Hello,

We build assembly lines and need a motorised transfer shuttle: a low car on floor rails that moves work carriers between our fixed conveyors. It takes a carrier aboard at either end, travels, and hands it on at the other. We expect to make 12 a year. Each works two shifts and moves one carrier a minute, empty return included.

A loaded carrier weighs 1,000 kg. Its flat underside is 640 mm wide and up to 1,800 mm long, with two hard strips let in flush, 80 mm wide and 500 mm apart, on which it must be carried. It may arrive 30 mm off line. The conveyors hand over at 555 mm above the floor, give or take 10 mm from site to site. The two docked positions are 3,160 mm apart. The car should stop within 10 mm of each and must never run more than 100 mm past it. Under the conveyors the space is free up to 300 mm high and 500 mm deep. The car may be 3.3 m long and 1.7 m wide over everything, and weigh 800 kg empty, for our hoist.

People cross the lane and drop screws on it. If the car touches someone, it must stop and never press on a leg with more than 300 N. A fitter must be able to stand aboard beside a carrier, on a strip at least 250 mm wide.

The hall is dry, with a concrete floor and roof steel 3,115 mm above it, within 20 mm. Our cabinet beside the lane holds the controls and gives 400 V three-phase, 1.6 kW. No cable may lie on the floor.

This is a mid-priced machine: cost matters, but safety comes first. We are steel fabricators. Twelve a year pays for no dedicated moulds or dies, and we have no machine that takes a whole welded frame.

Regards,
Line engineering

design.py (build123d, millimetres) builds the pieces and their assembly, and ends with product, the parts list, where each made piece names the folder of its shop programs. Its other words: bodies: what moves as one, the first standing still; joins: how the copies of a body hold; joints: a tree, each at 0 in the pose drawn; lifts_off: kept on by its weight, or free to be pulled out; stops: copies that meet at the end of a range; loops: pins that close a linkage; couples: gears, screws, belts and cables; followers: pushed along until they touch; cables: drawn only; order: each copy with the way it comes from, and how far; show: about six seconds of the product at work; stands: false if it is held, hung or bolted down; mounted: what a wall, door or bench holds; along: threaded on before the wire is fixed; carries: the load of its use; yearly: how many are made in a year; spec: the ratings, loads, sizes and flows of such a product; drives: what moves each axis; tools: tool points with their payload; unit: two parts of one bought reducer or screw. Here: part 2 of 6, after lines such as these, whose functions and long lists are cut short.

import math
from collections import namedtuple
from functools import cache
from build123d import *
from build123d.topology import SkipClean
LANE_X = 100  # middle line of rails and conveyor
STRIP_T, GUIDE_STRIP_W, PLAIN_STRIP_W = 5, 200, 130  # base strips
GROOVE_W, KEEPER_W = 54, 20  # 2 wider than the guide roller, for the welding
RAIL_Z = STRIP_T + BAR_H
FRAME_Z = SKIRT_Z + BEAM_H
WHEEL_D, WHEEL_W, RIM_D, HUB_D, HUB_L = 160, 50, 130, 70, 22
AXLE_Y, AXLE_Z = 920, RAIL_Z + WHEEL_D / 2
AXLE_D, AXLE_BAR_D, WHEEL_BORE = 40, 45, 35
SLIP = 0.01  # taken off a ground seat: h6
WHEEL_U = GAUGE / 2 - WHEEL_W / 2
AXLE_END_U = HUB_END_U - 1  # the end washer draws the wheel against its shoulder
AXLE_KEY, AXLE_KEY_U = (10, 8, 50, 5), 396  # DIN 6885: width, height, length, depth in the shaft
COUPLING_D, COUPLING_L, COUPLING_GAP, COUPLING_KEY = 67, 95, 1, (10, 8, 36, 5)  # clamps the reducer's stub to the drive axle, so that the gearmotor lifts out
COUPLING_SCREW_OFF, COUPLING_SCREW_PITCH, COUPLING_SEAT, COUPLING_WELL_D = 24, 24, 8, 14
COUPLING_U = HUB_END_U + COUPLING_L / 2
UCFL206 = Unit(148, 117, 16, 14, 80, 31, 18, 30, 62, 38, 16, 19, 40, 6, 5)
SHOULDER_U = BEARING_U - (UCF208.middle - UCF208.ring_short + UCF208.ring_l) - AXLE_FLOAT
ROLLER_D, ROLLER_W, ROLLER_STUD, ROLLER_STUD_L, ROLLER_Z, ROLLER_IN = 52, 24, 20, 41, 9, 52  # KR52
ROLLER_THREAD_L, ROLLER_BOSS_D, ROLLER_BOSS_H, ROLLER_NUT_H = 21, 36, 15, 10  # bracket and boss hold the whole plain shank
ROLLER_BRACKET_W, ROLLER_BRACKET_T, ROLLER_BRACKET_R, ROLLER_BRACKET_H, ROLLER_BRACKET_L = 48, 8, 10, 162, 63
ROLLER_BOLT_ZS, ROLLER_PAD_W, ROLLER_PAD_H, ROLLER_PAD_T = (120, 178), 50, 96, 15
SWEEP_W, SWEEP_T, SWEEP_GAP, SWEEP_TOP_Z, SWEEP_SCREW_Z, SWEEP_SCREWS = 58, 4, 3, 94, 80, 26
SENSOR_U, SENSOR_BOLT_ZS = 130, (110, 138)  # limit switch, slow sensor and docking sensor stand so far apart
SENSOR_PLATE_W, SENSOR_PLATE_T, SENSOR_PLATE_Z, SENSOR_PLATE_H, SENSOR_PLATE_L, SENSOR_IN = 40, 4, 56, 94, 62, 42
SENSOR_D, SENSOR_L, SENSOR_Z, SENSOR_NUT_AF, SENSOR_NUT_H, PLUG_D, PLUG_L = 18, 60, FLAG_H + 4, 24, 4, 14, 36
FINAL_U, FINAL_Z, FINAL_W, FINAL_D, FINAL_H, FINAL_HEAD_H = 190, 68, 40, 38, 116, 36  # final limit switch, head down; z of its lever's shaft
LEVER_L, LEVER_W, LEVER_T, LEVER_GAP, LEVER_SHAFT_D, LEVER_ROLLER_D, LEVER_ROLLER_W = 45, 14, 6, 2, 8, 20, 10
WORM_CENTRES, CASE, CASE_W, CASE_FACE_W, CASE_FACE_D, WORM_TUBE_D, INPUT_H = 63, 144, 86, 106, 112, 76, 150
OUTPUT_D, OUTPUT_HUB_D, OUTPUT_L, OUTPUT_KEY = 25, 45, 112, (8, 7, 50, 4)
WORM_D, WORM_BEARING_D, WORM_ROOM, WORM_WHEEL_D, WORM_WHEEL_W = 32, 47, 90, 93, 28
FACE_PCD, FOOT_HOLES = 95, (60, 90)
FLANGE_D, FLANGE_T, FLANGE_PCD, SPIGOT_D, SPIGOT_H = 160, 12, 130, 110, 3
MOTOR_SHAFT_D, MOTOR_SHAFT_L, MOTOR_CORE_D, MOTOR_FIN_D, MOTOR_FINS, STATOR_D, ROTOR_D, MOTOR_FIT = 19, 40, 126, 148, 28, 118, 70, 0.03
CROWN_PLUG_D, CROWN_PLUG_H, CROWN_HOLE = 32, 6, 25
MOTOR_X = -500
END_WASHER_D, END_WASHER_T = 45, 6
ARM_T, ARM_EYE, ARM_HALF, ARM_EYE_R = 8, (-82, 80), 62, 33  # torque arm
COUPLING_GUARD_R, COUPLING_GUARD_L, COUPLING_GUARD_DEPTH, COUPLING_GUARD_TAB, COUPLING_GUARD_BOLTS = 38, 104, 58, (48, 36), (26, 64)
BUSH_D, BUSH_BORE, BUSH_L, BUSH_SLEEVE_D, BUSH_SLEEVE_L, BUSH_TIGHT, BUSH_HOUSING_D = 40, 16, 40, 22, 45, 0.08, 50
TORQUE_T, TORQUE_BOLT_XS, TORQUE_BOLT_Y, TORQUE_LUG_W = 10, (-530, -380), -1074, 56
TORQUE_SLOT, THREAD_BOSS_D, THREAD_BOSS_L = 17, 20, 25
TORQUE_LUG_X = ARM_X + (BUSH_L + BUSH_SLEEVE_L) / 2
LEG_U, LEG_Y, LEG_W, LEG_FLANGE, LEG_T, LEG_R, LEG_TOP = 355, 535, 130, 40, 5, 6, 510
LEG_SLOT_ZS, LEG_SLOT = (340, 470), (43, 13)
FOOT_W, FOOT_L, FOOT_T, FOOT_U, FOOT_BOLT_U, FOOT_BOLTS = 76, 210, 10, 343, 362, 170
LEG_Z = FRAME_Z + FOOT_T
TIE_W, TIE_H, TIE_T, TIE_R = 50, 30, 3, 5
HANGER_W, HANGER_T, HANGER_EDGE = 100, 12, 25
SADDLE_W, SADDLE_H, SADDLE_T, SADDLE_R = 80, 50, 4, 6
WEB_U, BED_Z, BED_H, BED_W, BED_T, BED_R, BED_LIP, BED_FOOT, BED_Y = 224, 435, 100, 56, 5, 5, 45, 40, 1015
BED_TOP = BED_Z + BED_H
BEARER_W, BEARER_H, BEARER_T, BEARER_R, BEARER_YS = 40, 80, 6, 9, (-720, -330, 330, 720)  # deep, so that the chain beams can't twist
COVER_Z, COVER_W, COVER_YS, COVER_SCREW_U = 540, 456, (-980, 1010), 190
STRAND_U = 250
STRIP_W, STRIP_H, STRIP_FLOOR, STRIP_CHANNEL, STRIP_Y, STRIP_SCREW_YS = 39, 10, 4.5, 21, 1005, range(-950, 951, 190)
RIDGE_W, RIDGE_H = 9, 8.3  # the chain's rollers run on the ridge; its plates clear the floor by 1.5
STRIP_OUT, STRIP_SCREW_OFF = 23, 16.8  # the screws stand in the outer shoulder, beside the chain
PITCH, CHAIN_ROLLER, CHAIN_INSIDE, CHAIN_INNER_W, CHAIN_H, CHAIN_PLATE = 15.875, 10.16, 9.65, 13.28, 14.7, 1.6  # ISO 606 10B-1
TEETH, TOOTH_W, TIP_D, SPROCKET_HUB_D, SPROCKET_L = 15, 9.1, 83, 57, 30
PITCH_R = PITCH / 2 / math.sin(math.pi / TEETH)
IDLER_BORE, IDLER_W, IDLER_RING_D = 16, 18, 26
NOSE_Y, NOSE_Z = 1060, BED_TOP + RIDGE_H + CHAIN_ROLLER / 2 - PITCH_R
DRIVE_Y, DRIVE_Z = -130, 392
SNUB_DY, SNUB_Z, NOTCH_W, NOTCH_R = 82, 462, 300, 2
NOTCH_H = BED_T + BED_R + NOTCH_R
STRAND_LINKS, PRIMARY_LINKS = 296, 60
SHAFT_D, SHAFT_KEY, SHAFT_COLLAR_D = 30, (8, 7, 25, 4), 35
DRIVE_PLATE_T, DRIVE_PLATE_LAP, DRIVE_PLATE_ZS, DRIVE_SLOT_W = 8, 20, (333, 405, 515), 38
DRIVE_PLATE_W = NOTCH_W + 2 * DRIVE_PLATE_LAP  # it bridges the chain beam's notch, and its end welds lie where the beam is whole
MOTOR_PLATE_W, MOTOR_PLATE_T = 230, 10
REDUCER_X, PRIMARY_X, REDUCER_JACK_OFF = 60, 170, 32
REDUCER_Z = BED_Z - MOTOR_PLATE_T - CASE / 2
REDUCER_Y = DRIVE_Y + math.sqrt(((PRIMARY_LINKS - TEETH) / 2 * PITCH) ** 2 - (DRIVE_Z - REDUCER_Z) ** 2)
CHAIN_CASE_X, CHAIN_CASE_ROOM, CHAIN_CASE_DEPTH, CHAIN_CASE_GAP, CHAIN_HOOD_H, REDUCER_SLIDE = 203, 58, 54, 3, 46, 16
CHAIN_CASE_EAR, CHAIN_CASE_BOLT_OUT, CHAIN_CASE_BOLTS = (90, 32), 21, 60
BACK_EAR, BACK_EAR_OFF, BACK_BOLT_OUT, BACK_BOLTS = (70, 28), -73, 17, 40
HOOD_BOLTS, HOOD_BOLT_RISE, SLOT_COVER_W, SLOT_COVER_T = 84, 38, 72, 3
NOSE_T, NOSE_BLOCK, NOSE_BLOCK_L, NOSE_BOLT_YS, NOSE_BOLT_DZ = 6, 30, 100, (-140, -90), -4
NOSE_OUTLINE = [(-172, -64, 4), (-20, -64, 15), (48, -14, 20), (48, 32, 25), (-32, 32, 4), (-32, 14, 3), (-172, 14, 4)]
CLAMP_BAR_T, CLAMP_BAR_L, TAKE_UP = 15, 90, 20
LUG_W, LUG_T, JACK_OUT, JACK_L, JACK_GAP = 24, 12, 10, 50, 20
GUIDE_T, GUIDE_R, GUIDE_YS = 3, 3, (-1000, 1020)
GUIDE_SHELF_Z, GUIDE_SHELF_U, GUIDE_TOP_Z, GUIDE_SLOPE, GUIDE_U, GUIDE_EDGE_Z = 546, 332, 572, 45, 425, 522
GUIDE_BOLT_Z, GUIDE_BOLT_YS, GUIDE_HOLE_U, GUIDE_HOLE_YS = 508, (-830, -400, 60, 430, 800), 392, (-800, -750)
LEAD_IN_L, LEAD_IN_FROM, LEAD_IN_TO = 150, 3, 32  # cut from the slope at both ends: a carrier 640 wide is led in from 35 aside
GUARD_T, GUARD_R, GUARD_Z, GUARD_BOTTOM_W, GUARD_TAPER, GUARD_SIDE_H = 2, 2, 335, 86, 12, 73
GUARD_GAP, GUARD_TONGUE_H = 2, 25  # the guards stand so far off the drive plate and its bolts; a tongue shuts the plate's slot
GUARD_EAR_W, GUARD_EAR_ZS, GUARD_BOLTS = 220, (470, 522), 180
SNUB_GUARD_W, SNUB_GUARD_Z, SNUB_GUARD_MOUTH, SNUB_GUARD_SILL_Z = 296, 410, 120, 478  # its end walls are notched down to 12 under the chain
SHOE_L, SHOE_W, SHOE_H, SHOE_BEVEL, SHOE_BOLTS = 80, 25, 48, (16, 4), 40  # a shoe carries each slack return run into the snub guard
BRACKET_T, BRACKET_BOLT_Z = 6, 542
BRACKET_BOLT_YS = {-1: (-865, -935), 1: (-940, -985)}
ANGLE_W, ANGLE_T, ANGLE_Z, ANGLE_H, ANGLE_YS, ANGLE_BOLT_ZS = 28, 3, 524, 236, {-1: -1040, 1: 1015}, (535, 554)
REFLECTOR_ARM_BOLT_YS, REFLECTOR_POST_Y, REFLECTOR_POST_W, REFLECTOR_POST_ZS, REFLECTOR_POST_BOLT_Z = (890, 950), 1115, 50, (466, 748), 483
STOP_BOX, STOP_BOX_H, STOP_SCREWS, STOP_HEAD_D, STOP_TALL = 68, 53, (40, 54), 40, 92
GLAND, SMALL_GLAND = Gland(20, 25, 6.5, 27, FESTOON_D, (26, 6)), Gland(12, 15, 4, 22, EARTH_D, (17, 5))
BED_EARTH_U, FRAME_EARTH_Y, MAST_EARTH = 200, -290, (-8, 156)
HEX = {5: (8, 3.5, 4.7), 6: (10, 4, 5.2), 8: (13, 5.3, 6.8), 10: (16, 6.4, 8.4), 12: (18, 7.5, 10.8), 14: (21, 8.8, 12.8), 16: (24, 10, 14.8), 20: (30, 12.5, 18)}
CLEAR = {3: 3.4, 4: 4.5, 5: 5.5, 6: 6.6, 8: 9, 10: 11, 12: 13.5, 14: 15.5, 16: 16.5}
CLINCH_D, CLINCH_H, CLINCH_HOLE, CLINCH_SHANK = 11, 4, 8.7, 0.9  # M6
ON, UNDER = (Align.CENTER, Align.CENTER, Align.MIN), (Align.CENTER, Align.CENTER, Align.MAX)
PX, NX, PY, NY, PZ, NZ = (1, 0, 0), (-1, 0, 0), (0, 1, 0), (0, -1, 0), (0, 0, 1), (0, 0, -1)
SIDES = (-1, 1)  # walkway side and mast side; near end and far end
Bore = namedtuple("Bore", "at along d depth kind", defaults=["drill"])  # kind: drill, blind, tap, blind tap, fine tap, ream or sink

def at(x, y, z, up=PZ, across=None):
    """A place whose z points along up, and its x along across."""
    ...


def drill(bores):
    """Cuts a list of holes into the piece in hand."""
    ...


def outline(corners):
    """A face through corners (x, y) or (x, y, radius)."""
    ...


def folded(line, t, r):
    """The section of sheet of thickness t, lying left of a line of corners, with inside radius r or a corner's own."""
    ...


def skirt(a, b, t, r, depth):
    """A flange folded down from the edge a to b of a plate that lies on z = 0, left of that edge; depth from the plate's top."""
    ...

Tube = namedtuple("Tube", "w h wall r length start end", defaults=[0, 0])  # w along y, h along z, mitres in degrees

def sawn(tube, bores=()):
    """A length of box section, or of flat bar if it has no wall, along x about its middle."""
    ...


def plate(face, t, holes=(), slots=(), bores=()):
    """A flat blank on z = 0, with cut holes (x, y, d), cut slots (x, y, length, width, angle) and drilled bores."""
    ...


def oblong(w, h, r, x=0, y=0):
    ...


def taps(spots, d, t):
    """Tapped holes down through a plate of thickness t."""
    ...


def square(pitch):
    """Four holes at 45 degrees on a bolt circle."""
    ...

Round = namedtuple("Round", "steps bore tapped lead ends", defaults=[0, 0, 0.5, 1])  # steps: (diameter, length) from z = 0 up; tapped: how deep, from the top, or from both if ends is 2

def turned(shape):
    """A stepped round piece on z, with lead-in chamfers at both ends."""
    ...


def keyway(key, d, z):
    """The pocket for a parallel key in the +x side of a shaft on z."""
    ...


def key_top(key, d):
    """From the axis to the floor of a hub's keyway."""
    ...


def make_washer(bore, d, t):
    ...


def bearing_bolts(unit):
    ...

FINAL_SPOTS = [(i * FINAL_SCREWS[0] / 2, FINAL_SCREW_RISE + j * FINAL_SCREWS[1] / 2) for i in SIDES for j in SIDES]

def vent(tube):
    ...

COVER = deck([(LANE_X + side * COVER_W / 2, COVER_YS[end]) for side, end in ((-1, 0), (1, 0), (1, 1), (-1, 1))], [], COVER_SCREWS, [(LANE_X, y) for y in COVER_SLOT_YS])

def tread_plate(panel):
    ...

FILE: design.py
def make_centre_cover():
    return tread_plate(COVER)


# ---------------------------------------------------------------- Running gear

REDUCER_U = LANE_X - MOTOR_X
STUB = (OUTPUT_D - SLIP, OUTPUT_L - 2)  # the end that goes into a reducer
END_THREAD, END_THREAD_L = 10, 24
WHEEL_SEAT, BEARING_SEAT = (WHEEL_BORE - SLIP, AXLE_END_U - WHEEL_U), (AXLE_D - SLIP, WHEEL_U - SHOULDER_U)
IDLE_AXLE = Round([WHEEL_SEAT, BEARING_SEAT, (AXLE_BAR_D, 2 * SHOULDER_U), BEARING_SEAT, WHEEL_SEAT], END_THREAD, END_THREAD_L, 1, 2)
DRIVE_AXLE = IDLE_AXLE._replace(steps=[*IDLE_AXLE.steps[:4], (WHEEL_BORE - SLIP, COUPLING_U - WHEEL_U)])
STUB_SHAFT = Round([(WHEEL_BORE - SLIP, COUPLING_L / 2), (AXLE_D, REDUCER_U - OUTPUT_L / 2 - COUPLING_U - COUPLING_L / 2), STUB], END_THREAD, END_THREAD_L, 1)
IDLE_KEYWAYS = [(AXLE_KEY, WHEEL_BORE, AXLE_END_U + side * AXLE_KEY_U) for side in SIDES]
DRIVE_KEYWAYS = [*IDLE_KEYWAYS, (COUPLING_KEY, WHEEL_BORE, AXLE_END_U + COUPLING_U - COUPLING_L / 4)]
STUB_KEYWAYS = [(COUPLING_KEY, WHEEL_BORE, COUPLING_L / 4), (OUTPUT_KEY, OUTPUT_D, REDUCER_U - COUPLING_U)]
COUPLING_SCREWS = [(way * COUPLING_SCREW_OFF, COUPLING_L / 2 + k * COUPLING_SCREW_PITCH) for way in SIDES for k in (-1.5, -0.5, 0.5, 1.5)]
COUPLING_TAPS = [Bore((-COUPLING_GAP / 2, y, z), NX, 8, 18) for y, z in COUPLING_SCREWS]
WHEEL_CENTRE = Round([(RIM_D, WHEEL_W), (HUB_D, HUB_L)], WHEEL_BORE, lead=1)


def keyed_shaft(shape, keyways):
    with BuildPart() as shaft:
        add(turned(shape))
        for pocket in keyways:
            add(keyway(*pocket), mode=Mode.SUBTRACT)
    return shaft.part


def make_idle_axle():
    return keyed_shaft(IDLE_AXLE, IDLE_KEYWAYS)


def make_drive_axle():
    return keyed_shaft(DRIVE_AXLE, DRIVE_KEYWAYS)


def make_stub_shaft():
    return keyed_shaft(STUB_SHAFT, STUB_KEYWAYS)


def keyed_hub(shape):
    with BuildPart() as hub:
        add(turned(shape))
        Box(key_top(AXLE_KEY, WHEEL_BORE), AXLE_KEY[0], sum(length for _, length in shape.steps), align=(Align.MIN, Align.CENTER, Align.MIN), mode=Mode.SUBTRACT)
    return hub.part


def make_wheel_centre():
    return keyed_hub(WHEEL_CENTRE)


def coupling_half(way, bores):
    """Half of a rigid clamp coupling on z; the screws draw the gap between the halves shut."""
    with BuildPart() as half:
        add(keyed_hub(Round([(COUPLING_D, COUPLING_L)], WHEEL_BORE, lead=1)))
        split(bisect_by=Plane((way * COUPLING_GAP / 2, 0, 0), z_dir=(way, 0, 0)))
        drill(bores)
    return half.part


def make_coupling():
    return coupling_half(-1, [bore._replace(depth=COUPLING_D / 2) for bore in COUPLING_TAPS])


def make_coupling_cap():
    return coupling_half(1, [Bore((x, y, z), PX, d, COUPLING_D / 2) for y, z in COUPLING_SCREWS for x, d in ((0, CLEAR[8]), (COUPLING_SEAT, COUPLING_WELL_D))])


def make_tyre():
    """The tread, which a wheel maker casts onto the centre; 0.02 is left for the bonding coat."""
    return turned(Round([(WHEEL_D, WHEEL_W)], RIM_D + 0.04, lead=2))


def make_end_washer():
    return make_washer(CLEAR[END_THREAD], END_WASHER_D, END_WASHER_T)


def angle_bracket(width, t, r, height, length, wall_holes, foot_bores):
    """An L whose back lies on y = 0 and whose foot lies on z = 0. wall_holes: (height, d)."""
    with BuildPart() as bracket:
        with BuildSketch(Plane.YZ):
            add(folded([(0, height), (0, 0), (length, 0)], t, r))
        extrude(amount=width / 2, both=True)
        drill([Bore((0, 0, z), PY, d, t) for z, d in wall_holes] + foot_bores)
    return bracket.part


ROLLER_BRACKET_Z = ROLLER_Z + ROLLER_W + 1
ROLLER_SEAT = Bore((0, ROLLER_IN - ROLLER_PAD_T, 0), PZ, ROLLER_STUD, ROLLER_BRACKET_T, "ream")
ROLLER_BOSS = Round([(ROLLER_BOSS_D, ROLLER_BOSS_H)])
ROLLER_BOSS_SEAT = Bore((0, 0, 0), PZ, ROLLER_STUD, ROLLER_BOSS_H, "ream")


def make_roller_bracket():
    return angle_bracket(ROLLER_BRACKET_W, ROLLER_BRACKET_T, ROLLER_BRACKET_R, ROLLER_BRACKET_H, ROLLER_BRACKET_L, [(z - ROLLER_BRACKET_Z, CLEAR[12]) for z in ROLLER_BOLT_ZS], [ROLLER_SEAT])


def make_roller_boss():
    """Welded onto the bracket's foot, and reamed with it."""
    with BuildPart() as boss:
        add(turned(ROLLER_BOSS))
        drill([ROLLER_BOSS_SEAT])
    return boss.part


def make_sensor_plate():
    return angle_bracket(SENSOR_PLATE_W, SENSOR_PLATE_T, SENSOR_PLATE_T, SENSOR_PLATE_H, SENSOR_PLATE_L, [(z - SENSOR_PLATE_Z, CLEAR[6]) for z in SENSOR_BOLT_ZS], [Bore((0, SENSOR_IN, 0), PZ, SENSOR_D + 0.5, SENSOR_PLATE_T)])


def sweeper(width, floor_z):
    """Pushes what lies on a rail, or in the groove, ahead of the car; the origin lies between its screws."""
    low, high = floor_z + SWEEP_GAP - SWEEP_SCREW_Z, SWEEP_TOP_Z - SWEEP_SCREW_Z
    return plate(oblong(width, high - low, 3, y=(low + high) / 2), SWEEP_T, [(way * SWEEP_SCREWS / 2, 0, CLEAR[6]) for way in SIDES])


def make_rail_sweep():
    return sweeper(SWEEP_W, RAIL_Z)


def make_groove_sweep():
    return sweeper(GROOVE_W - 2 * SWEEP_GAP, STRIP_T)


def make_roller_stud():
    with BuildPart() as stud:
        Cylinder(ROLLER_STUD / 2 + 6, ROLLER_W + 1, align=ON)
        Cylinder(ROLLER_STUD / 2, ROLLER_W + 1 + ROLLER_STUD_L, align=ON)
    return stud.part


def make_roller_ring():
    return turned(Round([(ROLLER_D, ROLLER_W)], ROLLER_STUD + 12.1, lead=1))


def make_sensor():
    """An M18 inductive switch with its keyed M12 plug on top."""
    return turned(Round([(SENSOR_D, SENSOR_L), (PLUG_D, PLUG_L)]))


def make_final_limit_switch():
    """Head, body and keyed M12 plug; the lever's shaft runs along x through the origin."""
    with BuildPart() as switch:
        Box(FINAL_W, FINAL_D - 4, FINAL_HEAD_H)
        with Locations((0, 0, FINAL_HEAD_H / 2)):
            Box(FINAL_W, FINAL_D, FINAL_H - FINAL_HEAD_H, align=ON)
            Cylinder(PLUG_D / 2, FINAL_H - FINAL_HEAD_H + PLUG_L, align=ON)
        drill([Bore((-FINAL_W / 2, 0, 0), PX, LEVER_SHAFT_D + 0.06, FINAL_W - 5), *[Bore((x, -FINAL_D / 2, z), PY, CLEAR[5], FINAL_D) for x, z in FINAL_SPOTS]])
    return switch.part


LEVER_OUT = FINAL_W / 2 + LEVER_GAP + LEVER_T


def make_final_limit_lever():
    """Shaft, arm and roller, as the switch's spring holds them; the roller is drawn fast on the arm"""
    with BuildPart() as lever:
        with BuildSketch(Plane.YZ.offset(-LEVER_OUT)):
            with Locations((0, -LEVER_L / 2)):
                SlotCenterToCenter(LEVER_L, LEVER_W, rotation=90)
        extrude(amount=LEVER_T)
        with Locations(at(-LEVER_OUT, 0, 0, PX)):
            Cylinder(LEVER_SHAFT_D / 2, FINAL_W, align=ON)
        with Locations(at(-LEVER_OUT, 0, -LEVER_L, NX)):
            Cylinder(LEVER_ROLLER_D / 2, LEVER_ROLLER_W, align=ON)
    return lever.part


# ---------------------------------------------------------------- Gearmotors

def make_reducer_case():
    """The output turns about x; the worm stands along z, with the motor's flange on top."""
    with BuildPart() as case:
        with BuildSketch(Plane.YZ):
            RectangleRounded(CASE, CASE, 16)
        extrude(amount=CASE_W / 2, both=True)
        Cylinder(CASE_FACE_D / 2, CASE_FACE_W, rotation=(0, 90, 0))
        with Locations((0, -WORM_CENTRES, -CASE / 2 + 4)):
            Cylinder(WORM_TUBE_D / 2, INPUT_H + CASE / 2 - 4, align=ON)
        with Locations((0, -WORM_CENTRES, INPUT_H)):
            Cylinder(FLANGE_D / 2, FLANGE_T, align=UNDER)
            Cylinder(SPIGOT_D / 2, SPIGOT_H + 1, align=UNDER, mode=Mode.SUBTRACT)  # IEC 80 B14, large flange
            Cylinder(WORM_D / 2 + 0.05, INPUT_H + CASE / 2 - 14, align=UNDER, mode=Mode.SUBTRACT)
        with Locations((0, -WORM_CENTRES, 0)):  # oil room
            Cylinder(WORM_BEARING_D / 2 + 0.05, WORM_ROOM + 0.1, mode=Mode.SUBTRACT)
        Cylinder(WORM_WHEEL_D / 2 + 12, WORM_WHEEL_W + 0.2, rotation=(0, 90, 0), mode=Mode.SUBTRACT)
        Cylinder(OUTPUT_HUB_D / 2 + 0.05, CASE_FACE_W, rotation=(0, 90, 0), mode=Mode.SUBTRACT)
        drill(REDUCER_TAPS + [Bore((x, y - WORM_CENTRES, INPUT_H), NZ, CLEAR[8], FLANGE_T) for x, y in square(FLANGE_PCD)])
    return case.part


REDUCER_TAPS = [Bore((CASE_FACE_W / 2, y, z), NX, 8, 14) for y, z in square(FACE_PCD)] + [Bore((i * FOOT_HOLES[0] / 2, CASE / 2, j * FOOT_HOLES[1] / 2), NY, 8, 18) for i in SIDES for j in SIDES]
MOTOR_TAPS = [Bore((x, y, 0), PZ, 8, FLANGE_T) for x, y in square(FLANGE_PCD)]


def make_reducer_wheel():
    """Worm wheel on its hollow shaft, on z; the teeth aren't drawn."""
    with BuildPart() as wheel:
        Cylinder(OUTPUT_HUB_D / 2, OUTPUT_L)
        Cylinder(WORM_WHEEL_D / 2, WORM_WHEEL_W)
        Cylinder(OUTPUT_D / 2, OUTPUT_L, mode=Mode.SUBTRACT)
        Box(key_top(OUTPUT_KEY, OUTPUT_D), OUTPUT_KEY[0], OUTPUT_L, align=(Align.MIN, Align.CENTER, Align.CENTER), mode=Mode.SUBTRACT)
    return wheel.part


def make_reducer_worm():
    """The worm with its two bearings and the keyed socket for the motor's shaft; z = 0 is the flange's face."""
    with BuildPart() as worm:
        with Locations((0, 0, -SPIGOT_H - 2)):
            Cylinder(WORM_D / 2, INPUT_H + CASE / 2 - 20, align=UNDER)
        with Locations(*[(0, 0, way * (WORM_ROOM / 2 - 7) - INPUT_H) for way in SIDES]):
            Cylinder(WORM_BEARING_D / 2, 14)
        Cylinder(MOTOR_SHAFT_D / 2, MOTOR_SHAFT_L + 2, align=UNDER, mode=Mode.SUBTRACT)
        Box(MOTOR_SHAFT_D / 2 + 2.8, 6, MOTOR_SHAFT_L + 2, align=(Align.MIN, Align.CENTER, Align.MAX), mode=Mode.SUBTRACT)
    return worm.part


def make_motor_frame(motor):
    """Flange, finned frame and end shield; the flange's face lies on z = 0 and the shaft points down."""
    with BuildPart() as frame:
        Cylinder(FLANGE_D / 2, FLANGE_T, align=ON)
        Cylinder((SPIGOT_D - MOTOR_FIT) / 2, SPIGOT_H, align=UNDER)
        Cylinder(SPIGOT_D / 2, motor.fins_h, align=ON)
        with BuildSketch(Plane.XY.offset(2.5 * FLANGE_T)):
            Circle(MOTOR_CORE_D / 2)
            with PolarLocations((MOTOR_CORE_D + MOTOR_FIN_D) / 4 - 1, MOTOR_FINS):
                Rectangle((MOTOR_FIN_D - MOTOR_CORE_D) / 2 + 2, 3)
        extrude(amount=motor.fins_h - 2.5 * FLANGE_T)
        with Locations((0, 0, motor.fins_h)):
            Cylinder(motor.shield_d / 2, motor.shield_h - motor.fins_h, align=ON)
        deep, wide, _, out, up = motor.box
        with Locations((-(out - deep / 2) / 2, 0, min(up, motor.fins_h - 50))):  # the terminal box's seat
            Box(out - deep / 2, 0.6 * wide, 70)
        with Locations((0, 0, 3 * FLANGE_T)):
            Cylinder(STATOR_D / 2, motor.fins_h - 3 * FLANGE_T, align=ON, mode=Mode.SUBTRACT)
        Cylinder(10.05, 2 * motor.shield_h, mode=Mode.SUBTRACT)
        drill(MOTOR_TAPS)
    return frame.part


def make_motor_stator(motor):
    """Laminations and end windings"""
    length = motor.fins_h - 3 * FLANGE_T
    with BuildPart() as stator:
        with Locations((0, 0, 3 * FLANGE_T + length / 2)):
            Cylinder(STATOR_D / 2, length - 56)
            Cylinder(STATOR_D / 2 - 8, length - 8)
            Cylinder(ROTOR_D / 2 + 0.3, length, mode=Mode.SUBTRACT)
    return stator.part


def make_motor_rotor(motor):
    """Shaft with its key, cage, brake disc and fan"""
    length, fan_z = motor.fins_h - 3 * FLANGE_T, motor.shield_h + 60
    with BuildPart() as rotor:
        Cylinder((MOTOR_SHAFT_D - MOTOR_FIT) / 2, MOTOR_SHAFT_L, align=UNDER)
        with Locations((MOTOR_SHAFT_D / 2, 0, -MOTOR_SHAFT_L / 2 - 2)):
            Box(5, 6, MOTOR_SHAFT_L - 10)
        Cylinder(10, fan_z + 25, align=ON)
        with Locations((0, 0, 3 * FLANGE_T + length / 2)):
            Cylinder(ROTOR_D / 2, length - 56)
        with Locations((0, 0, motor.shield_h + 0.1)):
            Cylinder(40, 7, align=ON)
        with Locations((0, 0, fan_z)):
            Cylinder(0.4 * motor.cover_d, 3, align=ON)
            with PolarLocations(0.25 * motor.cover_d, 7):
                Box(0.26 * motor.cover_d, 2, 25, align=ON)
    return rotor.part


def make_motor_brake(motor):
    """Armature and coil of the 8 N m spring brake, on three sleeves"""
    with BuildPart() as brake:
        with Locations((0, 0, motor.shield_h + 7.2)):
            Cylinder(52, 36, align=ON)
            Cylinder(15, 36, align=ON, mode=Mode.SUBTRACT)
        with Locations((0, 0, motor.shield_h)), PolarLocations(46, 3):
            Cylinder(4.5, 8, align=ON)
    return brake.part


def make_motor_cover(motor):
    """The pressed cover over brake and fan: crowned, with side vents and a plug over the brake's release, on the upright motor; flat, with a grille, on the other."""
    radius, wall = motor.cover_d / 2, 1.5
    with BuildPart() as cover:
        for r, top, mode in ((radius, motor.cover_h, Mode.ADD), (radius - wall, motor.cover_h - wall, Mode.SUBTRACT)):
            with BuildSketch(Plane.XZ):
                crown = [(0.62 * r, top + 0.8 * motor.crown, 60), (0.2 * r, top + motor.crown, 60)] if motor.crown else []
                add(outline([(0, motor.shield_h), (r, motor.shield_h), (r, top, r - radius + 10), *crown, (0, top + motor.crown)]))
            revolve(axis=Axis.Z, mode=mode)
        if motor.crown:
            with Locations((0, 0, motor.shield_h + 12)), PolarLocations(radius, 8, start_angle=20):
                Box(12, 26, 8, mode=Mode.SUBTRACT)
            drill([Bore((0, 0, motor.cover_h + motor.crown), NZ, CROWN_HOLE, wall)])
        else:
            for ring, count in ((24, 8), (42, 14), (59, 20)):
                with Locations((0, 0, motor.cover_h)), PolarLocations(ring, count):
                    Box(12, 12, 6, mode=Mode.SUBTRACT)
    return cover.part


def make_crown_plug():
    with BuildPart() as plug:
        Cylinder(CROWN_PLUG_D / 2, CROWN_PLUG_H, align=ON)
        fillet(plug.edges().sort_by(Axis.Z)[-1], CROWN_PLUG_H - 1)
        Cylinder(CROWN_HOLE / 2, CROWN_PLUG_H, align=UNDER)
    return plug.part


def motor_entry(motor):
    """The tapped hole for the gland of a motor's terminal box."""
    _, wide, _, out, up = motor.box
    return Bore((4 - out, -wide / 2, up), PY, GLAND.d, 7)


def make_motor_box(motor):
    """The terminal box on the motor's -x side, with its lid and an entry toward -y."""
    deep, wide, long, out, up = motor.box
    with BuildPart() as box:
        with BuildSketch(Plane.YZ.offset(-out + deep / 2)):
            with Locations((0, up)):
                RectangleRounded(wide, long, 10)
        extrude(amount=-deep + 12)
        with BuildSketch(Plane.YZ.offset(-out - deep / 2 + 12)):
            with Locations((0, up)):
                RectangleRounded(wide + 2, long + 2, 11)
        extrude(amount=-12, taper=8)
        with Locations(*[at(-out - deep / 2, i * (wide / 2 - 12), up + j * (long / 2 - 12), NX) for i in SIDES for j in SIDES]):
            Cylinder(4.5, 2, align=ON)  # lid screws
        with Locations((-out, 0, up)):
            Box(deep - 8, wide - 14, long - 14, mode=Mode.SUBTRACT)
        drill([motor_entry(motor)])
    return box.part


GUARD_SPOTS = [(way * COUPLING_GUARD_BOLTS[0] / 2, COUPLING_GUARD_BOLTS[1]) for way in SIDES]
ARM_BORES = taps(GUARD_SPOTS, 6, ARM_T)
BUSH_HOUSING = Round([(BUSH_HOUSING_D, BUSH_L)], BUSH_D)


def make_torque_arm():
    out, top = ARM_EYE[0] - ARM_EYE_R, ARM_EYE[1] + ARM_EYE_R
    blank = outline([(ARM_HALF, -ARM_HALF, 25), (ARM_HALF, ARM_EYE[1], 12), (ARM_EYE[0] + 12, top, 30), (out, top, 30), (out, ARM_HALF, 30), (-ARM_HALF, -ARM_HALF, 25)])
    return plate(blank, ARM_T, [(0, 0, OUTPUT_HUB_D + 15), (*ARM_EYE, BUSH_HOUSING_D + 0.3), *[(x, y, CLEAR[8]) for x, y in square(FACE_PCD)]], bores=ARM_BORES)


def make_bush_housing():
    return turned(BUSH_HOUSING)

def make_coupling_guard():
    """A hood over the coupling in the open motor bay, screwed to the torque arm by a tab; the origin lies on the arm, under the hood's top"""
    (tab_w, tab_h), bend, half = COUPLING_GUARD_TAB, GUARD_T + GUARD_R, COUPLING_GUARD_R - GUARD_R
    right = [(bend, -tab_w / 2), (bend + 6, -tab_w / 2), (bend + 6, -half), (COUPLING_GUARD_L, -half)]
    corners = right + [(x, -y) for x, y in right[::-1]]
    with BuildPart() as guard:
        add(plate(outline(corners), GUARD_T))
        for k in (2, 4):
            add(skirt(corners[k], corners[k + 1], GUARD_T, GUARD_R, COUPLING_GUARD_DEPTH))
        add(skirt(corners[-1], corners[0], GUARD_T, GUARD_R, tab_h).mirror(Plane.XY.offset(GUARD_T / 2)))
        drill([Bore((0, y, z - COUPLING_GUARD_R), PX, CLEAR[6], GUARD_T) for y, z in GUARD_SPOTS])
    return guard.part


def make_torque_bush():
    """About its middle; the bolt clamps its inner sleeve."""
    with BuildPart() as bush:
        Cylinder((BUSH_D + BUSH_TIGHT) / 2, BUSH_L)
        Cylinder(BUSH_SLEEVE_D / 2, BUSH_SLEEVE_L)
        Cylinder(BUSH_BORE / 2 + 0.1, BUSH_SLEEVE_L, mode=Mode.SUBTRACT)
    return bush.part


TORQUE_EYE_Y, TORQUE_EYE_Z = ARM_EYE[0] - AXLE_Y, AXLE_Z + ARM_EYE[1]
TORQUE_LUG_BORES = [Bore((0, 0, TORQUE_T), NZ, CLEAR[BUSH_BORE], TORQUE_T)]


def make_torque_bracket():
    """Lies on the end beam and reaches in over the bush; its slots take up the frame's welding. The origin is on its underside, over the lug's face."""
    left, right, neck = TORQUE_BOLT_XS[0] - 18 - TORQUE_LUG_X, TORQUE_BOLT_XS[1] + 17 - TORQUE_LUG_X, -TORQUE_LUG_W / 2
    front, back, tip = TORQUE_BOLT_Y - 20 - TORQUE_EYE_Y, TORQUE_BOLT_Y + 22 - TORQUE_EYE_Y, TORQUE_LUG_W / 2 + 4
    return plate(outline([(left, front, 6), (right, front, 6), (right, tip, 12), (neck, tip, 12), (neck, back, 25), (left, back, 6)]), TORQUE_T,
                 slots=[(x - TORQUE_LUG_X, TORQUE_BOLT_Y - TORQUE_EYE_Y, TORQUE_SLOT, CLEAR[10], 90) for x in TORQUE_BOLT_XS])


def make_torque_lug():
    """Welded under the torque bracket"""
    half, top = TORQUE_LUG_W / 2, FRAME_Z - TORQUE_EYE_Z
    return plate(outline([(-half, -half, 20), (half, -half, 20), (half, top), (-half, top)]), TORQUE_T, bores=TORQUE_LUG_BORES)


# ---------------------------------------------------------------- Conveyor

TIE = Tube(TIE_W, TIE_H, TIE_T, TIE_R, 2 * (LEG_U - LEG_T))
SADDLE = Tube(SADDLE_W, SADDLE_H, SADDLE_T, SADDLE_R, 2 * (LEG_U - LEG_T - HANGER_T))
BEARER = Tube(BEARER_W, BEARER_H, BEARER_T, BEARER_R, 2 * WEB_U)
BEARER_BORES = [Bore((side * COVER_SCREW_U, 0, BEARER_H / 2), NZ, 6, BEARER_T, "tap") for side in SIDES]
HANGER_BORES = taps([(0, z - LEG_SLOT_ZS[0]) for z in LEG_SLOT_ZS], 12, HANGER_T)


def make_leg():
    """A folded channel, its web's outer face on x = 0."""
    with BuildPart() as leg:
        with BuildSketch():
            add(folded([(-LEG_FLANGE, -LEG_W / 2), (0, -LEG_W / 2), (0, LEG_W / 2), (-LEG_FLANGE, LEG_W / 2)], LEG_T, LEG_R))
        extrude(amount=LEG_TOP - LEG_Z)
        with BuildSketch(Plane.YZ):
            with Locations(*[(0, z - LEG_Z) for z in LEG_SLOT_ZS]):
                SlotOverall(*LEG_SLOT, rotation=90)
        extrude(amount=-LEG_T, mode=Mode.SUBTRACT)
    return leg.part


def make_leg_foot():
    return plate(oblong(FOOT_W, FOOT_L, 6), FOOT_T, [(FOOT_BOLT_U - FOOT_U, way * FOOT_BOLTS / 2, CLEAR[12]) for way in SIDES])


def make_leg_tie():
    return sawn(TIE, vent(TIE))


def make_saddle():
    return sawn(SADDLE, vent(SADDLE))


def make_bearer():
    return sawn(BEARER, BEARER_BORES)


def make_hanger():
    span = LEG_SLOT_ZS[1] - LEG_SLOT_ZS[0]
    return plate(oblong(HANGER_W, span + 2 * HANGER_EDGE, 6, y=span / 2), HANGER_T, bores=HANGER_BORES)


def chain_course(wheels):
    """Lengths in pitches round wheels (y, z, way): for each, (angle where the chain comes on, wrap, run to the next)."""
    runs = []
    for (y0, z0, a), (y1, z1, b) in zip(wheels, wheels[1:] + wheels[:1]):
        span = math.hypot(y1 - y0, z1 - z0)
        skew = math.asin((a - b) * PITCH_R / span)
        runs.append((math.atan2(z1 - z0, y1 - y0) + skew, span * math.cos(skew) / PITCH))
    return [(runs[k - 1][0] - way * math.pi / 2, (way * (runs[k][0] - runs[k - 1][0])) % math.tau * TEETH / math.tau, runs[k][1]) for k, (_, _, way) in enumerate(wheels)]


def strand_wheels(far_y):
    """Drive sprocket, far snub, far nose, near nose, near snub; +1 turns anticlockwise seen from +x."""
    return [(DRIVE_Y, DRIVE_Z, 1), (DRIVE_Y + SNUB_DY, SNUB_Z, -1), (far_y, NOSE_Z, 1), (-NOSE_Y, NOSE_Z, 1), (DRIVE_Y - SNUB_DY, SNUB_Z, -1)]


def take_up():
    """Where the far nose stands when the chain is taut."""
    far_y = NOSE_Y
    for _ in range(4):
        far_y += (STRAND_LINKS - sum(wrap + run for _, wrap, run in chain_course(strand_wheels(far_y)))) * PITCH / 2
    return far_y


def chain_pins(wheels):
    """Each pin's place about the first wheel, whose tooth gap points along +y, and the angle of a gap on every wheel."""
    course, step = chain_course(wheels), math.tau / TEETH
    ahead, pins, gaps = (-wheels[0][2] * course[0][0] / step) % 1, [], []
    for (y, z, way), (on, wrap, run) in zip(wheels, course):
        gaps.append(math.degrees(on + way * ahead * step))
        while ahead < wrap + run:
            angle = on + way * min(ahead, wrap) * step
            out = Vector(math.cos(angle), math.sin(angle))
            pins.append(Vector(y - wheels[0][0], z - wheels[0][1]) + out * PITCH_R + Vector(-out.Y, out.X) * (way * max(ahead - wrap, 0) * PITCH))
            ahead += 1
        ahead -= wrap + run
    return pins, gaps


FAR_NOSE_Y = take_up()
NOSE_YS = {-1: -NOSE_Y, 1: FAR_NOSE_Y}
STRAND = strand_wheels(FAR_NOSE_Y)
PRIMARY = [(DRIVE_Y, DRIVE_Z, 1), (REDUCER_Y, REDUCER_Z, 1)]
NOSE_BOLT_Z = NOSE_Z + NOSE_BOLT_DZ
NOSE_BLOCK_Y = sum(NOSE_BOLT_YS) / 2
LIP_BOLT_YS = (*GUIDE_BOLT_YS, DRIVE_Y - GUARD_BOLTS / 2, DRIVE_Y + GUARD_BOLTS / 2)
SHOE_YS = [DRIVE_Y + end * (NOTCH_W + SHOE_L) / 2 for end in SIDES]
SHOE_BOLT_YS = [y + way * SHOE_BOLTS / 2 for y in SHOE_YS for way in SIDES]


def make_chain(wheels):
    """A closed roller chain with straight side plates, in the plane of its sprockets. Its links are one piece, with clipped ends and no pins"""
    pins, _ = chain_pins(wheels)
    outer_w = CHAIN_INNER_W + 2 * CHAIN_PLATE
    with BuildPart() as inner:
        with BuildSketch():
            chamfer(Rectangle(PITCH + CHAIN_H, CHAIN_H).vertices(), 0.3 * CHAIN_H)
        extrude(amount=CHAIN_INNER_W / 2, both=True)
        Box(3 * PITCH, CHAIN_H, CHAIN_INSIDE, mode=Mode.SUBTRACT)
        with GridLocations(PITCH, 0, 2, 1):
            Cylinder(CHAIN_ROLLER / 2, CHAIN_INSIDE)
    with BuildPart() as outer:
        with BuildSketch():
            chamfer(Rectangle(PITCH + CHAIN_H - 1, CHAIN_H - 1).vertices(), 0.3 * CHAIN_H)
        extrude(amount=outer_w / 2, both=True)
        Box(3 * PITCH, CHAIN_H, CHAIN_INNER_W, mode=Mode.SUBTRACT)
    links = [Location((p + q) / 2, math.degrees(math.atan2(q.Y - p.Y, q.X - p.X))) for p, q in zip(pins, pins[1:] + pins[:1])]
    return Part([solid.moved(place) for k, place in enumerate(links) for solid in (outer if k % 2 else inner).solids()])


def toothed_disc():
    """The rim of a 10B-1 sprocket, with a gap toward +x."""
    seat, side, root = 0.505 * CHAIN_ROLLER + 0.1, 0.13 * PITCH, TIP_D / 2 - PITCH / 2
    mouth = (PITCH_R + 8, seat + 5.4)
    with BuildPart() as disc:
        with BuildSketch(Plane.XZ):
            add(outline([(0, -TOOTH_W / 2), (root, -TOOTH_W / 2), (TIP_D / 2, side - TOOTH_W / 2), (TIP_D / 2, TOOTH_W / 2 - side), (root, TOOTH_W / 2), (0, TOOTH_W / 2)]))
        revolve(axis=Axis.Z)
        with BuildSketch(mode=Mode.PRIVATE) as gap:
            with BuildLine():
                flank = (PITCH_R - seat * math.cos(math.radians(62)), seat * math.sin(math.radians(62)))
                ThreePointArc(flank, (PITCH_R - seat, 0), (flank[0], -flank[1]))
                Polyline((flank[0], -flank[1]), (mouth[0], -mouth[1]), mouth, flank)
            make_face()
        with BuildSketch():
            with PolarLocations(0, TEETH):
                add(gap.sketch)
        extrude(amount=TOOTH_W, both=True, mode=Mode.SUBTRACT)
    return disc.part


SPROCKET_SCREW_Z = SPROCKET_L / 2 - 1
SPROCKET_TAP = Bore((SPROCKET_HUB_D / 2, 0, SPROCKET_SCREW_Z), NX, 6, (SPROCKET_HUB_D - SHAFT_D) / 2)


def make_sprocket():
    with BuildPart() as sprocket:
        add(toothed_disc())
        with Locations((0, 0, -TOOTH_W / 2)):
            Cylinder(SPROCKET_HUB_D / 2, SPROCKET_L, align=ON)
            Cylinder(SHAFT_D / 2, SPROCKET_L, align=ON, mode=Mode.SUBTRACT)
            Box(key_top(SHAFT_KEY, SHAFT_D), SHAFT_KEY[0], SPROCKET_L, align=(Align.MIN, Align.CENTER, Align.MIN), mode=Mode.SUBTRACT)
        drill([SPROCKET_TAP])
    return sprocket.part


def make_idler():
    with BuildPart() as idler:
        add(toothed_disc())
        Cylinder(20, 12)  # the bearing's outer ring and seals
        Cylinder(IDLER_RING_D / 2 + 0.05, 12, mode=Mode.SUBTRACT)
    return idler.part


def make_idler_ring():
    with BuildPart() as ring:
        Cylinder(IDLER_RING_D / 2, IDLER_W)
        Cylinder(IDLER_BORE / 2 + 0.1, IDLER_W, mode=Mode.SUBTRACT)
    return ring.part


NOSE_SPACER = Round([(IDLER_RING_D + 2, (NOSE_BLOCK - IDLER_W) / 2)], CLEAR[IDLER_BORE])
SNUB_SPACER = Round([(IDLER_RING_D + 2, STRAND_U - IDLER_W / 2 - WEB_U - BED_T)], CLEAR[IDLER_BORE])
HUB_MIDDLE = (SPROCKET_L - TOOTH_W) / 2
SHAFT_END_U = STRAND_U + SPROCKET_L - 2
COLLAR_US = (UCFL206.middle - UCFL206.ring_short + UCFL206.ring_l + DRIVE_PLATE_T - WEB_U, PRIMARY_X - LANE_X - TOOTH_W / 2)  # from a bearing to the primary sprocket
CROSS_SHAFT = Round([(SHAFT_D - SLIP, SHAFT_END_U + COLLAR_US[0]), (SHAFT_COLLAR_D, COLLAR_US[1] - COLLAR_US[0]), (SHAFT_D - SLIP, SHAFT_END_U - COLLAR_US[1])], lead=1)
SHAFT_KEY_US = (-STRAND_U - HUB_MIDDLE, STRAND_U + HUB_MIDDLE, PRIMARY_X - LANE_X + HUB_MIDDLE)
CROSS_KEYWAYS = [(SHAFT_KEY, SHAFT_D, SHAFT_END_U + u) for u in SHAFT_KEY_US]
OUTPUT_END_X = PRIMARY_X - TOOTH_W / 2 + SPROCKET_L + 2
OUTPUT_SHAFT = Round([(SHAFT_D - SLIP, SPROCKET_L + 2), (SHAFT_COLLAR_D, PRIMARY_X - TOOTH_W / 2 - REDUCER_X - OUTPUT_L / 2), STUB], END_THREAD, END_THREAD_L, 1)
OUTPUT_KEYWAYS = [(SHAFT_KEY, SHAFT_D, SPROCKET_L / 2 + 2), (OUTPUT_KEY, OUTPUT_D, OUTPUT_END_X - REDUCER_X)]


def make_nose_spacer():
    return turned(NOSE_SPACER)


def make_snub_spacer():
    return turned(SNUB_SPACER)


def make_cross_shaft():
    return keyed_shaft(CROSS_SHAFT, CROSS_KEYWAYS)


def make_output_shaft():
    return keyed_shaft(OUTPUT_SHAFT, OUTPUT_KEYWAYS)


def chain_beam_bores(side):
    return [Bore((side * (STRAND_U + STRIP_SCREW_OFF - WEB_U), y, BED_H), NZ, 4, BED_T, "tap") for y in STRIP_SCREW_YS]


def chain_beam(side):
    """A lipped channel, open outward; the origin lies on the corner of its web's inner face and its underside."""
    with BuildPart() as beam:
        with BuildSketch(Plane.XZ):
            add(folded([(BED_W, BED_H - BED_LIP), (BED_W, BED_H), (0, BED_H), (0, 0), (BED_FOOT, 0)], BED_T, BED_R))
        extrude(amount=BED_Y, both=True)
        with BuildSketch(Plane.YZ):  # the chain drops to the drive through this notch
            with Locations((DRIVE_Y, 0)):
                RectangleRounded(NOTCH_W, 2 * NOTCH_H, NOTCH_R)
        extrude(amount=BED_W, mode=Mode.SUBTRACT)
        with BuildSketch(Plane.YZ):
            with Locations(*[(DRIVE_Y + way * SNUB_DY, SNUB_Z - BED_Z) for way in SIDES]):
                Circle(CLEAR[IDLER_BORE] / 2)
            with Locations(*[(-NOSE_Y - y, NOSE_BOLT_Z - BED_Z) for y in NOSE_BOLT_YS]):
                Circle(CLEAR[10] / 2)
            with Locations(*[(FAR_NOSE_Y + y + TAKE_UP / 4, NOSE_BOLT_Z - BED_Z) for y in NOSE_BOLT_YS]):
                SlotCenterToCenter(TAKE_UP, CLEAR[10])
        extrude(amount=BED_T, mode=Mode.SUBTRACT)
        drill([Bore((BED_W, y, GUIDE_BOLT_Z - BED_Z), NX, CLINCH_HOLE, BED_T) for y in LIP_BOLT_YS])
        drill([Bore((STRAND_U - WEB_U, y, 0), PZ, CLEAR[6], BED_T) for y in SHOE_BOLT_YS])
        if side < 0:
            mirror(about=Plane.YZ, mode=Mode.REPLACE)
        drill(chain_beam_bores(side))
    return beam.part


def make_walk_side_beam():
    return chain_beam(-1)


def make_mast_side_beam():
    return chain_beam(1)


STRIP_HALF = [(STRIP_CHANNEL / 2, STRIP_H), (STRIP_CHANNEL / 2, STRIP_FLOOR), (RIDGE_W / 2, STRIP_FLOOR), (RIDGE_W / 2, RIDGE_H)]
STRIP_SECTION = [(STRIP_OUT, 0), (STRIP_OUT, STRIP_H), *STRIP_HALF, *[(-u, z) for u, z in STRIP_HALF[::-1]], (STRIP_OUT - STRIP_W, STRIP_H), (STRIP_OUT - STRIP_W, 0)]
STRIP_BORES = [Bore((y, STRIP_SCREW_OFF, STRIP_H), NZ, CLEAR[4], STRIP_H, "sink") for y in STRIP_SCREW_YS]


def make_wear_strip():
    with BuildPart() as strip:
        with BuildSketch(Plane.YZ):
            add(outline(STRIP_SECTION))
        extrude(amount=STRIP_Y, both=True)
        drill(STRIP_BORES)
    return strip.part


SHOE_HALF = [(SHOE_L / 2, 0), (SHOE_L / 2, SHOE_H - SHOE_BEVEL[1]), (SHOE_L / 2 - SHOE_BEVEL[0], SHOE_H)]
SHOE_SECTION = SHOE_HALF + [(-y, z) for y, z in SHOE_HALF[::-1]]
SHOE_BORES = [Bore((0, way * SHOE_BOLTS / 2, 0), PZ, 6, 23, "blind tap") for way in SIDES]


def make_return_shoe():
    """Stands on the chain beam's foot, before the snub guard's notch; the chain's plates slide on its bevelled top, both ways"""
    with BuildPart() as shoe:
        with BuildSketch(Plane.YZ):
            add(outline(SHOE_SECTION))
        extrude(amount=SHOE_W / 2, both=True)
        drill(SHOE_BORES)
    return shoe.part


def make_drive_plate():
    """Carries a bearing of the cross shaft, which is its origin, and both snub bolts, and shuts the snubs in from behind"""
    low, step, high = (z - DRIVE_Z for z in DRIVE_PLATE_ZS)
    half, neck = DRIVE_PLATE_W / 2, UCFL206.side / 2 + 8
    right = [(neck, low, 12), (neck, step, 6), (half, step, 6), (half, high, 6)]
    blank = outline(right + [(-x, y, r) for x, y, r in right[::-1]])
    holes = [(way * SNUB_DY, SNUB_Z - DRIVE_Z, CLEAR[IDLER_BORE]) for way in SIDES] + [(x, y, CLEAR[14]) for x, y in bearing_bolts(UCFL206)]
    return plate(blank, DRIVE_PLATE_T, holes, [(0, low, DRIVE_SLOT_W - 2 * low, DRIVE_SLOT_W, 90)])


REDUCER_SPOTS = [(REDUCER_X - LANE_X + i * FOOT_HOLES[0] / 2, j * FOOT_HOLES[1] / 2) for i in SIDES for j in SIDES]
CHAIN_CASE_SPOTS = [(CHAIN_CASE_X + CHAIN_CASE_BOLT_OUT - LANE_X, way * CHAIN_CASE_BOLTS / 2) for way in SIDES]
CHAIN_CASE_BACK_X = CHAIN_CASE_X - CHAIN_CASE_DEPTH - 1
BACK_SPOTS = [(CHAIN_CASE_BACK_X - BACK_BOLT_OUT - LANE_X, BACK_EAR_OFF + way * BACK_BOLTS / 2) for way in SIDES]
MOTOR_PLATE_BORES = taps([*CHAIN_CASE_SPOTS, *BACK_SPOTS, (BED_EARTH_U, 0)], 6, MOTOR_PLATE_T)
HOOD_SPOTS = [(way * HOOD_BOLTS / 2, HOOD_BOLT_RISE) for way in SIDES]  # about the cross shaft
CHAIN_HOOD_YS = (BEARER_YS[1] - BEARER_W / 2, REDUCER_Y - MOTOR_PLATE_W / 2 - CHAIN_CASE_GAP)


def make_motor_plate():
    """The reducer hangs from its slots, between two jack screws that tension the primary chain and take its pull"""
    return plate(oblong(2 * (WEB_U + BED_FOOT - 8), MOTOR_PLATE_W, 6), MOTOR_PLATE_T, slots=[(x, y, REDUCER_SLIDE + MOTOR_PLATE_T, MOTOR_PLATE_T, 90) for x, y in REDUCER_SPOTS], bores=MOTOR_PLATE_BORES)


PRIMARY_SPAN, PRIMARY_DROP, CHAIN_CASE_TOP = REDUCER_Y - DRIVE_Y, DRIVE_Z - REDUCER_Z, BED_Z - MOTOR_PLATE_T - DRIVE_Z - GUARD_T - GUARD_R


def chain_case_wall(rim, shafts):
    """About the cross shaft's axis, with a slot from the top for each shaft (x, y, width); rim: how far it stands out at the ends and below."""
    room, top = CHAIN_CASE_ROOM, CHAIN_CASE_TOP
    near, low, far = -room - rim, -PRIMARY_DROP - room - rim, PRIMARY_SPAN + room + rim
    slots = [(x, y + 2 * room, 4 * room + width + 2 * CHAIN_CASE_GAP, width + 2 * CHAIN_CASE_GAP, 90) for x, y, width in shafts]
    return plate(outline([(near, low), (far, low), (far, top), (1.5 * room, top, 6), (room, room, 6), (near, room)]), GUARD_T, slots=slots)


def make_chain_case_back():
    """Bolted to the motor plate by an ear, and to the hood; it stays when the case is taken off"""
    (ear_w, ear_out), middle, top = BACK_EAR, PRIMARY_SPAN + BACK_EAR_OFF, CHAIN_CASE_TOP
    with BuildPart() as back:
        add(chain_case_wall(2 * (GUARD_T + GUARD_R), [(0, 0, SHAFT_COLLAR_D), (PRIMARY_SPAN, -PRIMARY_DROP, SHAFT_COLLAR_D + REDUCER_SLIDE)]))
        add(skirt((middle + ear_w / 2, top), (middle - ear_w / 2, top), GUARD_T, GUARD_R, ear_out))
        drill([Bore((PRIMARY_SPAN + y, top + GUARD_R, -BACK_BOLT_OUT), PY, CLEAR[6], GUARD_T) for _, y in BACK_SPOTS])
        drill([Bore((y, z, 0), PZ, CLINCH_HOLE, GUARD_T) for y, z in HOOD_SPOTS])
    return back.part


def make_slot_cover():
    """Welded under the motor plate; it shuts the slot of the case's back over the output shaft, which is its origin"""
    gap = SHAFT_COLLAR_D + 2 * CHAIN_CASE_GAP
    return plate(oblong(SLOT_COVER_W, CASE / 2, 2, y=CASE / 4), SLOT_COVER_T, slots=[(0, 0, gap + REDUCER_SLIDE, gap, 0)])


def make_chain_hood():
    """Closes the chain case from above, as far as the motor plate; the origin lies on its top, over the case's back"""
    left, right = -GUARD_T, CHAIN_CASE_X - CHAIN_CASE_BACK_X + CHAIN_CASE_GAP + 2 * GUARD_T
    with BuildPart() as hood:
        with BuildSketch(Plane.XZ):
            add(folded([(right, -CHAIN_HOOD_H), (right, 0), (left, 0), (left, -CHAIN_HOOD_H)], GUARD_T, GUARD_R))
        extrude(amount=CHAIN_HOOD_YS[1] - CHAIN_HOOD_YS[0])
        drill([Bore((left, DRIVE_Y + y - CHAIN_HOOD_YS[1], DRIVE_Z + z - COVER_Z + BEARER_H), PX, CLEAR[6], GUARD_T) for y, z in HOOD_SPOTS])
    return hood.part


def make_chain_case():
    """A tray round the primary chain, hung by an ear; after two bolts it drops clear of the cross shaft and comes out between terminal box and leg"""
    span, room, top, (ear_w, ear_out) = PRIMARY_SPAN, CHAIN_CASE_ROOM, CHAIN_CASE_TOP, CHAIN_CASE_EAR
    low, far = -PRIMARY_DROP - room, span + room
    with BuildPart() as case:
        add(chain_case_wall(0, [(0, 0, SHAFT_D)]))
        for a, b in (((2 - room, low), (far - 2, low)), ((far, low + 2), (far, top - 2)), ((-room, room - 2), (-room, low + 2))):
            add(skirt(a, b, GUARD_T, GUARD_R, CHAIN_CASE_DEPTH))
        add(skirt((span + ear_w / 2, top), (span - ear_w / 2, top), GUARD_T, GUARD_R, ear_out).mirror(Plane.XY.offset(GUARD_T / 2)))
        drill([Bore((span + y, top + GUARD_R, CHAIN_CASE_BOLT_OUT), PY, CLEAR[6], GUARD_T) for _, y in CHAIN_CASE_SPOTS])
    return case.part


NOSE_BLOCK_BAR = Tube(NOSE_BLOCK, NOSE_BLOCK, 0, 0, NOSE_BLOCK_L)
NOSE_BLOCK_BORES = [Bore((y - NOSE_BLOCK_Y, 0, NOSE_BLOCK / 2), NZ, 10, NOSE_BLOCK, "tap") for y in NOSE_BOLT_YS]
CLAMP_BAR = Tube(NOSE_BLOCK, CLAMP_BAR_T, 0, 0, CLAMP_BAR_L)
CLAMP_BAR_BORES = [Bore((y - NOSE_BLOCK_Y, 0, CLAMP_BAR_T / 2), NZ, CLEAR[10], CLAMP_BAR_T) for y in NOSE_BOLT_YS]
JACK_LUG = Tube(NOSE_BLOCK, LUG_T, 0, 0, LUG_W)
JACK_LUG_BORES = [Bore((JACK_OUT - LUG_W / 2, 0, LUG_T / 2), NZ, 8, LUG_T, "tap")]


def make_nose_plate():
    return plate(outline(NOSE_OUTLINE), NOSE_T, [(0, 0, CLEAR[IDLER_BORE]), *[(y, NOSE_BOLT_DZ, CLEAR[10]) for y in NOSE_BOLT_YS]])


def make_nose_block():
    return sawn(NOSE_BLOCK_BAR, NOSE_BLOCK_BORES)


def make_clamp_bar():
    return sawn(CLAMP_BAR, CLAMP_BAR_BORES)


def make_jack_lug():
    return sawn(JACK_LUG, JACK_LUG_BORES)


LIP_U = WEB_U + BED_W
ANGLE_BOLT_IN = 17


def guide_nuts(side):
    """(y, z) of the clinch nuts in a guide's outer flange."""
    spots = [(y, BRACKET_BOLT_Z) for y in BRACKET_BOLT_YS[side]]
    return spots + ([(ANGLE_YS[1] - ANGLE_BOLT_IN, z) for z in ANGLE_BOLT_ZS] if side > 0 else [(y, BRACKET_BOLT_Z) for y in REFLECTOR_ARM_BOLT_YS])


def side_guide(side):
    """Shelf, slope, top and outer flange, for carriers up to 670 wide; the origin lies on the shelf's inner corner."""
    rise, shelf, out = GUIDE_TOP_Z - GUIDE_SHELF_Z, GUIDE_SHELF_U - LIP_U, GUIDE_U - LIP_U
    line = [(out, GUIDE_EDGE_Z - GUIDE_SHELF_Z), (out, rise), (shelf + rise / math.tan(math.radians(GUIDE_SLOPE)), rise), (shelf, 0), (0, 0), (0, BED_TOP - BED_LIP - GUIDE_SHELF_Z)]
    with BuildPart() as guide:
        with BuildSketch(Plane.XZ.offset(-GUIDE_YS[1])):
            add(folded(line, GUIDE_T, GUIDE_R))
        extrude(amount=GUIDE_YS[1] - GUIDE_YS[0])
        with BuildSketch(Plane.XY.shift_origin((shelf, 0, 0)).rotated((0, -GUIDE_SLOPE, 0))):
            for end, y in zip(SIDES, GUIDE_YS):
                add(outline([(LEAD_IN_FROM, y), (LEAD_IN_TO, y), (LEAD_IN_FROM + GUIDE_T, y - end * LEAD_IN_L), (LEAD_IN_FROM, y - end * LEAD_IN_L)]))
        extrude(amount=-GUIDE_T, mode=Mode.SUBTRACT)
        drill([Bore((0, y, GUIDE_BOLT_Z - GUIDE_SHELF_Z), PX, CLEAR[6], GUIDE_T) for y in LIP_BOLT_YS])
        drill([Bore((GUIDE_HOLE_U - LIP_U, y, rise), NZ, CLEAR[8], GUIDE_T) for y in GUIDE_HOLE_YS])
        drill([Bore((out, y, z - GUIDE_SHELF_Z), NX, CLINCH_HOLE, GUIDE_T) for y, z in guide_nuts(side)])
        if side < 0:
            mirror(about=Plane.YZ, mode=Mode.REPLACE)
    return guide.part


def make_walk_side_guide():
    return side_guide(-1)


def make_mast_side_guide():
    return side_guide(1)


SNUB_GUARD_DEPTH = LIP_U + GUIDE_T + GUARD_T - WEB_U - GUARD_GAP
GUARD_DEPTH = SNUB_GUARD_DEPTH + GUARD_T


def make_guard():
    """Shuts a drive sprocket in against the drive plate; its sides are notched round the bearing's bolts. The origin lies on its inner face, level with its lower bend."""
    bend, lean, back = GUARD_T + GUARD_R, math.tan(math.radians(GUARD_TAPER)), GUARD_T - GUARD_DEPTH
    half, (ear, top) = GUARD_BOTTOM_W / 2 - bend, (z - GUARD_Z - bend for z in GUARD_EAR_ZS)
    right = [(half, 0), (half + ear * lean, ear, 3), (GUARD_EAR_W / 2, ear, 6), (GUARD_EAR_W / 2, top, 6)]
    with BuildPart() as guard:
        add(plate(outline(right + [(-x, *rest) for x, *rest in right[::-1]]), GUARD_T, [(way * GUARD_BOLTS / 2, GUIDE_BOLT_Z - GUARD_Z - bend, CLEAR[6]) for way in SIDES]))
        with BuildSketch(Plane.YZ):  # floor and tongue
            add(folded([(bend, GUARD_T), (-bend, GUARD_T), (-bend, back), (GUARD_TONGUE_H - bend, back)], GUARD_T, GUARD_R))
        extrude(amount=half - 2, both=True)
        low, high = (half + 2 * lean, 2), (half + GUARD_SIDE_H * lean, GUARD_SIDE_H)
        for a, b in ((low, high), ((-high[0], high[1]), (-low[0], low[1]))):
            add(skirt(a, b, GUARD_T, GUARD_R, GUARD_DEPTH))
        shaft = DRIVE_Z - GUARD_Z - bend
        with Locations(*[Location((way * (half + bend + shaft * lean), shaft, back), -way * GUARD_TAPER) for way in SIDES]):
            Box(4 * bend, HEX[14][0] + 2 * GUARD_GAP, HEX[14][1] + GUARD_GAP, align=ON, mode=Mode.SUBTRACT)
    return guard.part


def make_snub_guard():
    """Shuts in both snubs of a strand, behind the guard; the chain leaves over the notches in its ends and through the mouth in its floor. The origin lies on its inner face, level with its lower bend"""
    bend, mouth = GUARD_T + GUARD_R, SNUB_GUARD_MOUTH / 2
    half, (sill, wall, top, bolt) = SNUB_GUARD_W / 2 - bend, (z - SNUB_GUARD_Z - bend for z in (SNUB_GUARD_SILL_Z, BED_TOP - BED_LIP - GUARD_GAP, GUARD_EAR_ZS[1], GUIDE_BOLT_Z))
    with BuildPart() as guard:
        add(plate(outline([(-half, 0), (half, 0), (half, top, 6), (-half, top, 6)]), GUARD_T, [(way * GUARD_BOLTS / 2, bolt, CLEAR[6]) for way in SIDES]))
        for a, b in (((2 - half, 0), (-mouth, 0)), ((mouth, 0), (half - 2, 0)), ((half, 2), (half, wall)), ((-half, wall), (-half, 2))):
            add(skirt(a, b, GUARD_T, GUARD_R, SNUB_GUARD_DEPTH))
        with BuildSketch(Plane.YZ):
            with Locations((wall, STRAND_U - LIP_U - GUIDE_T)):
                RectangleRounded(2 * (wall - sill), SHOE_W, GUARD_R)
            with Locations((BED_Z + NOTCH_H - GUARD_GAP - SNUB_GUARD_Z - bend, GUARD_T - SNUB_GUARD_DEPTH)):  # room for the beam's web
                Rectangle(wall, BED_T, align=Align.MIN)
        extrude(amount=SNUB_GUARD_W / 2, both=True, mode=Mode.SUBTRACT)
    return guard.part


STOP_SPOTS = [(way * STOP_SCREWS[1] / 2, way * STOP_SCREWS[0] / 2) for way in SIDES]
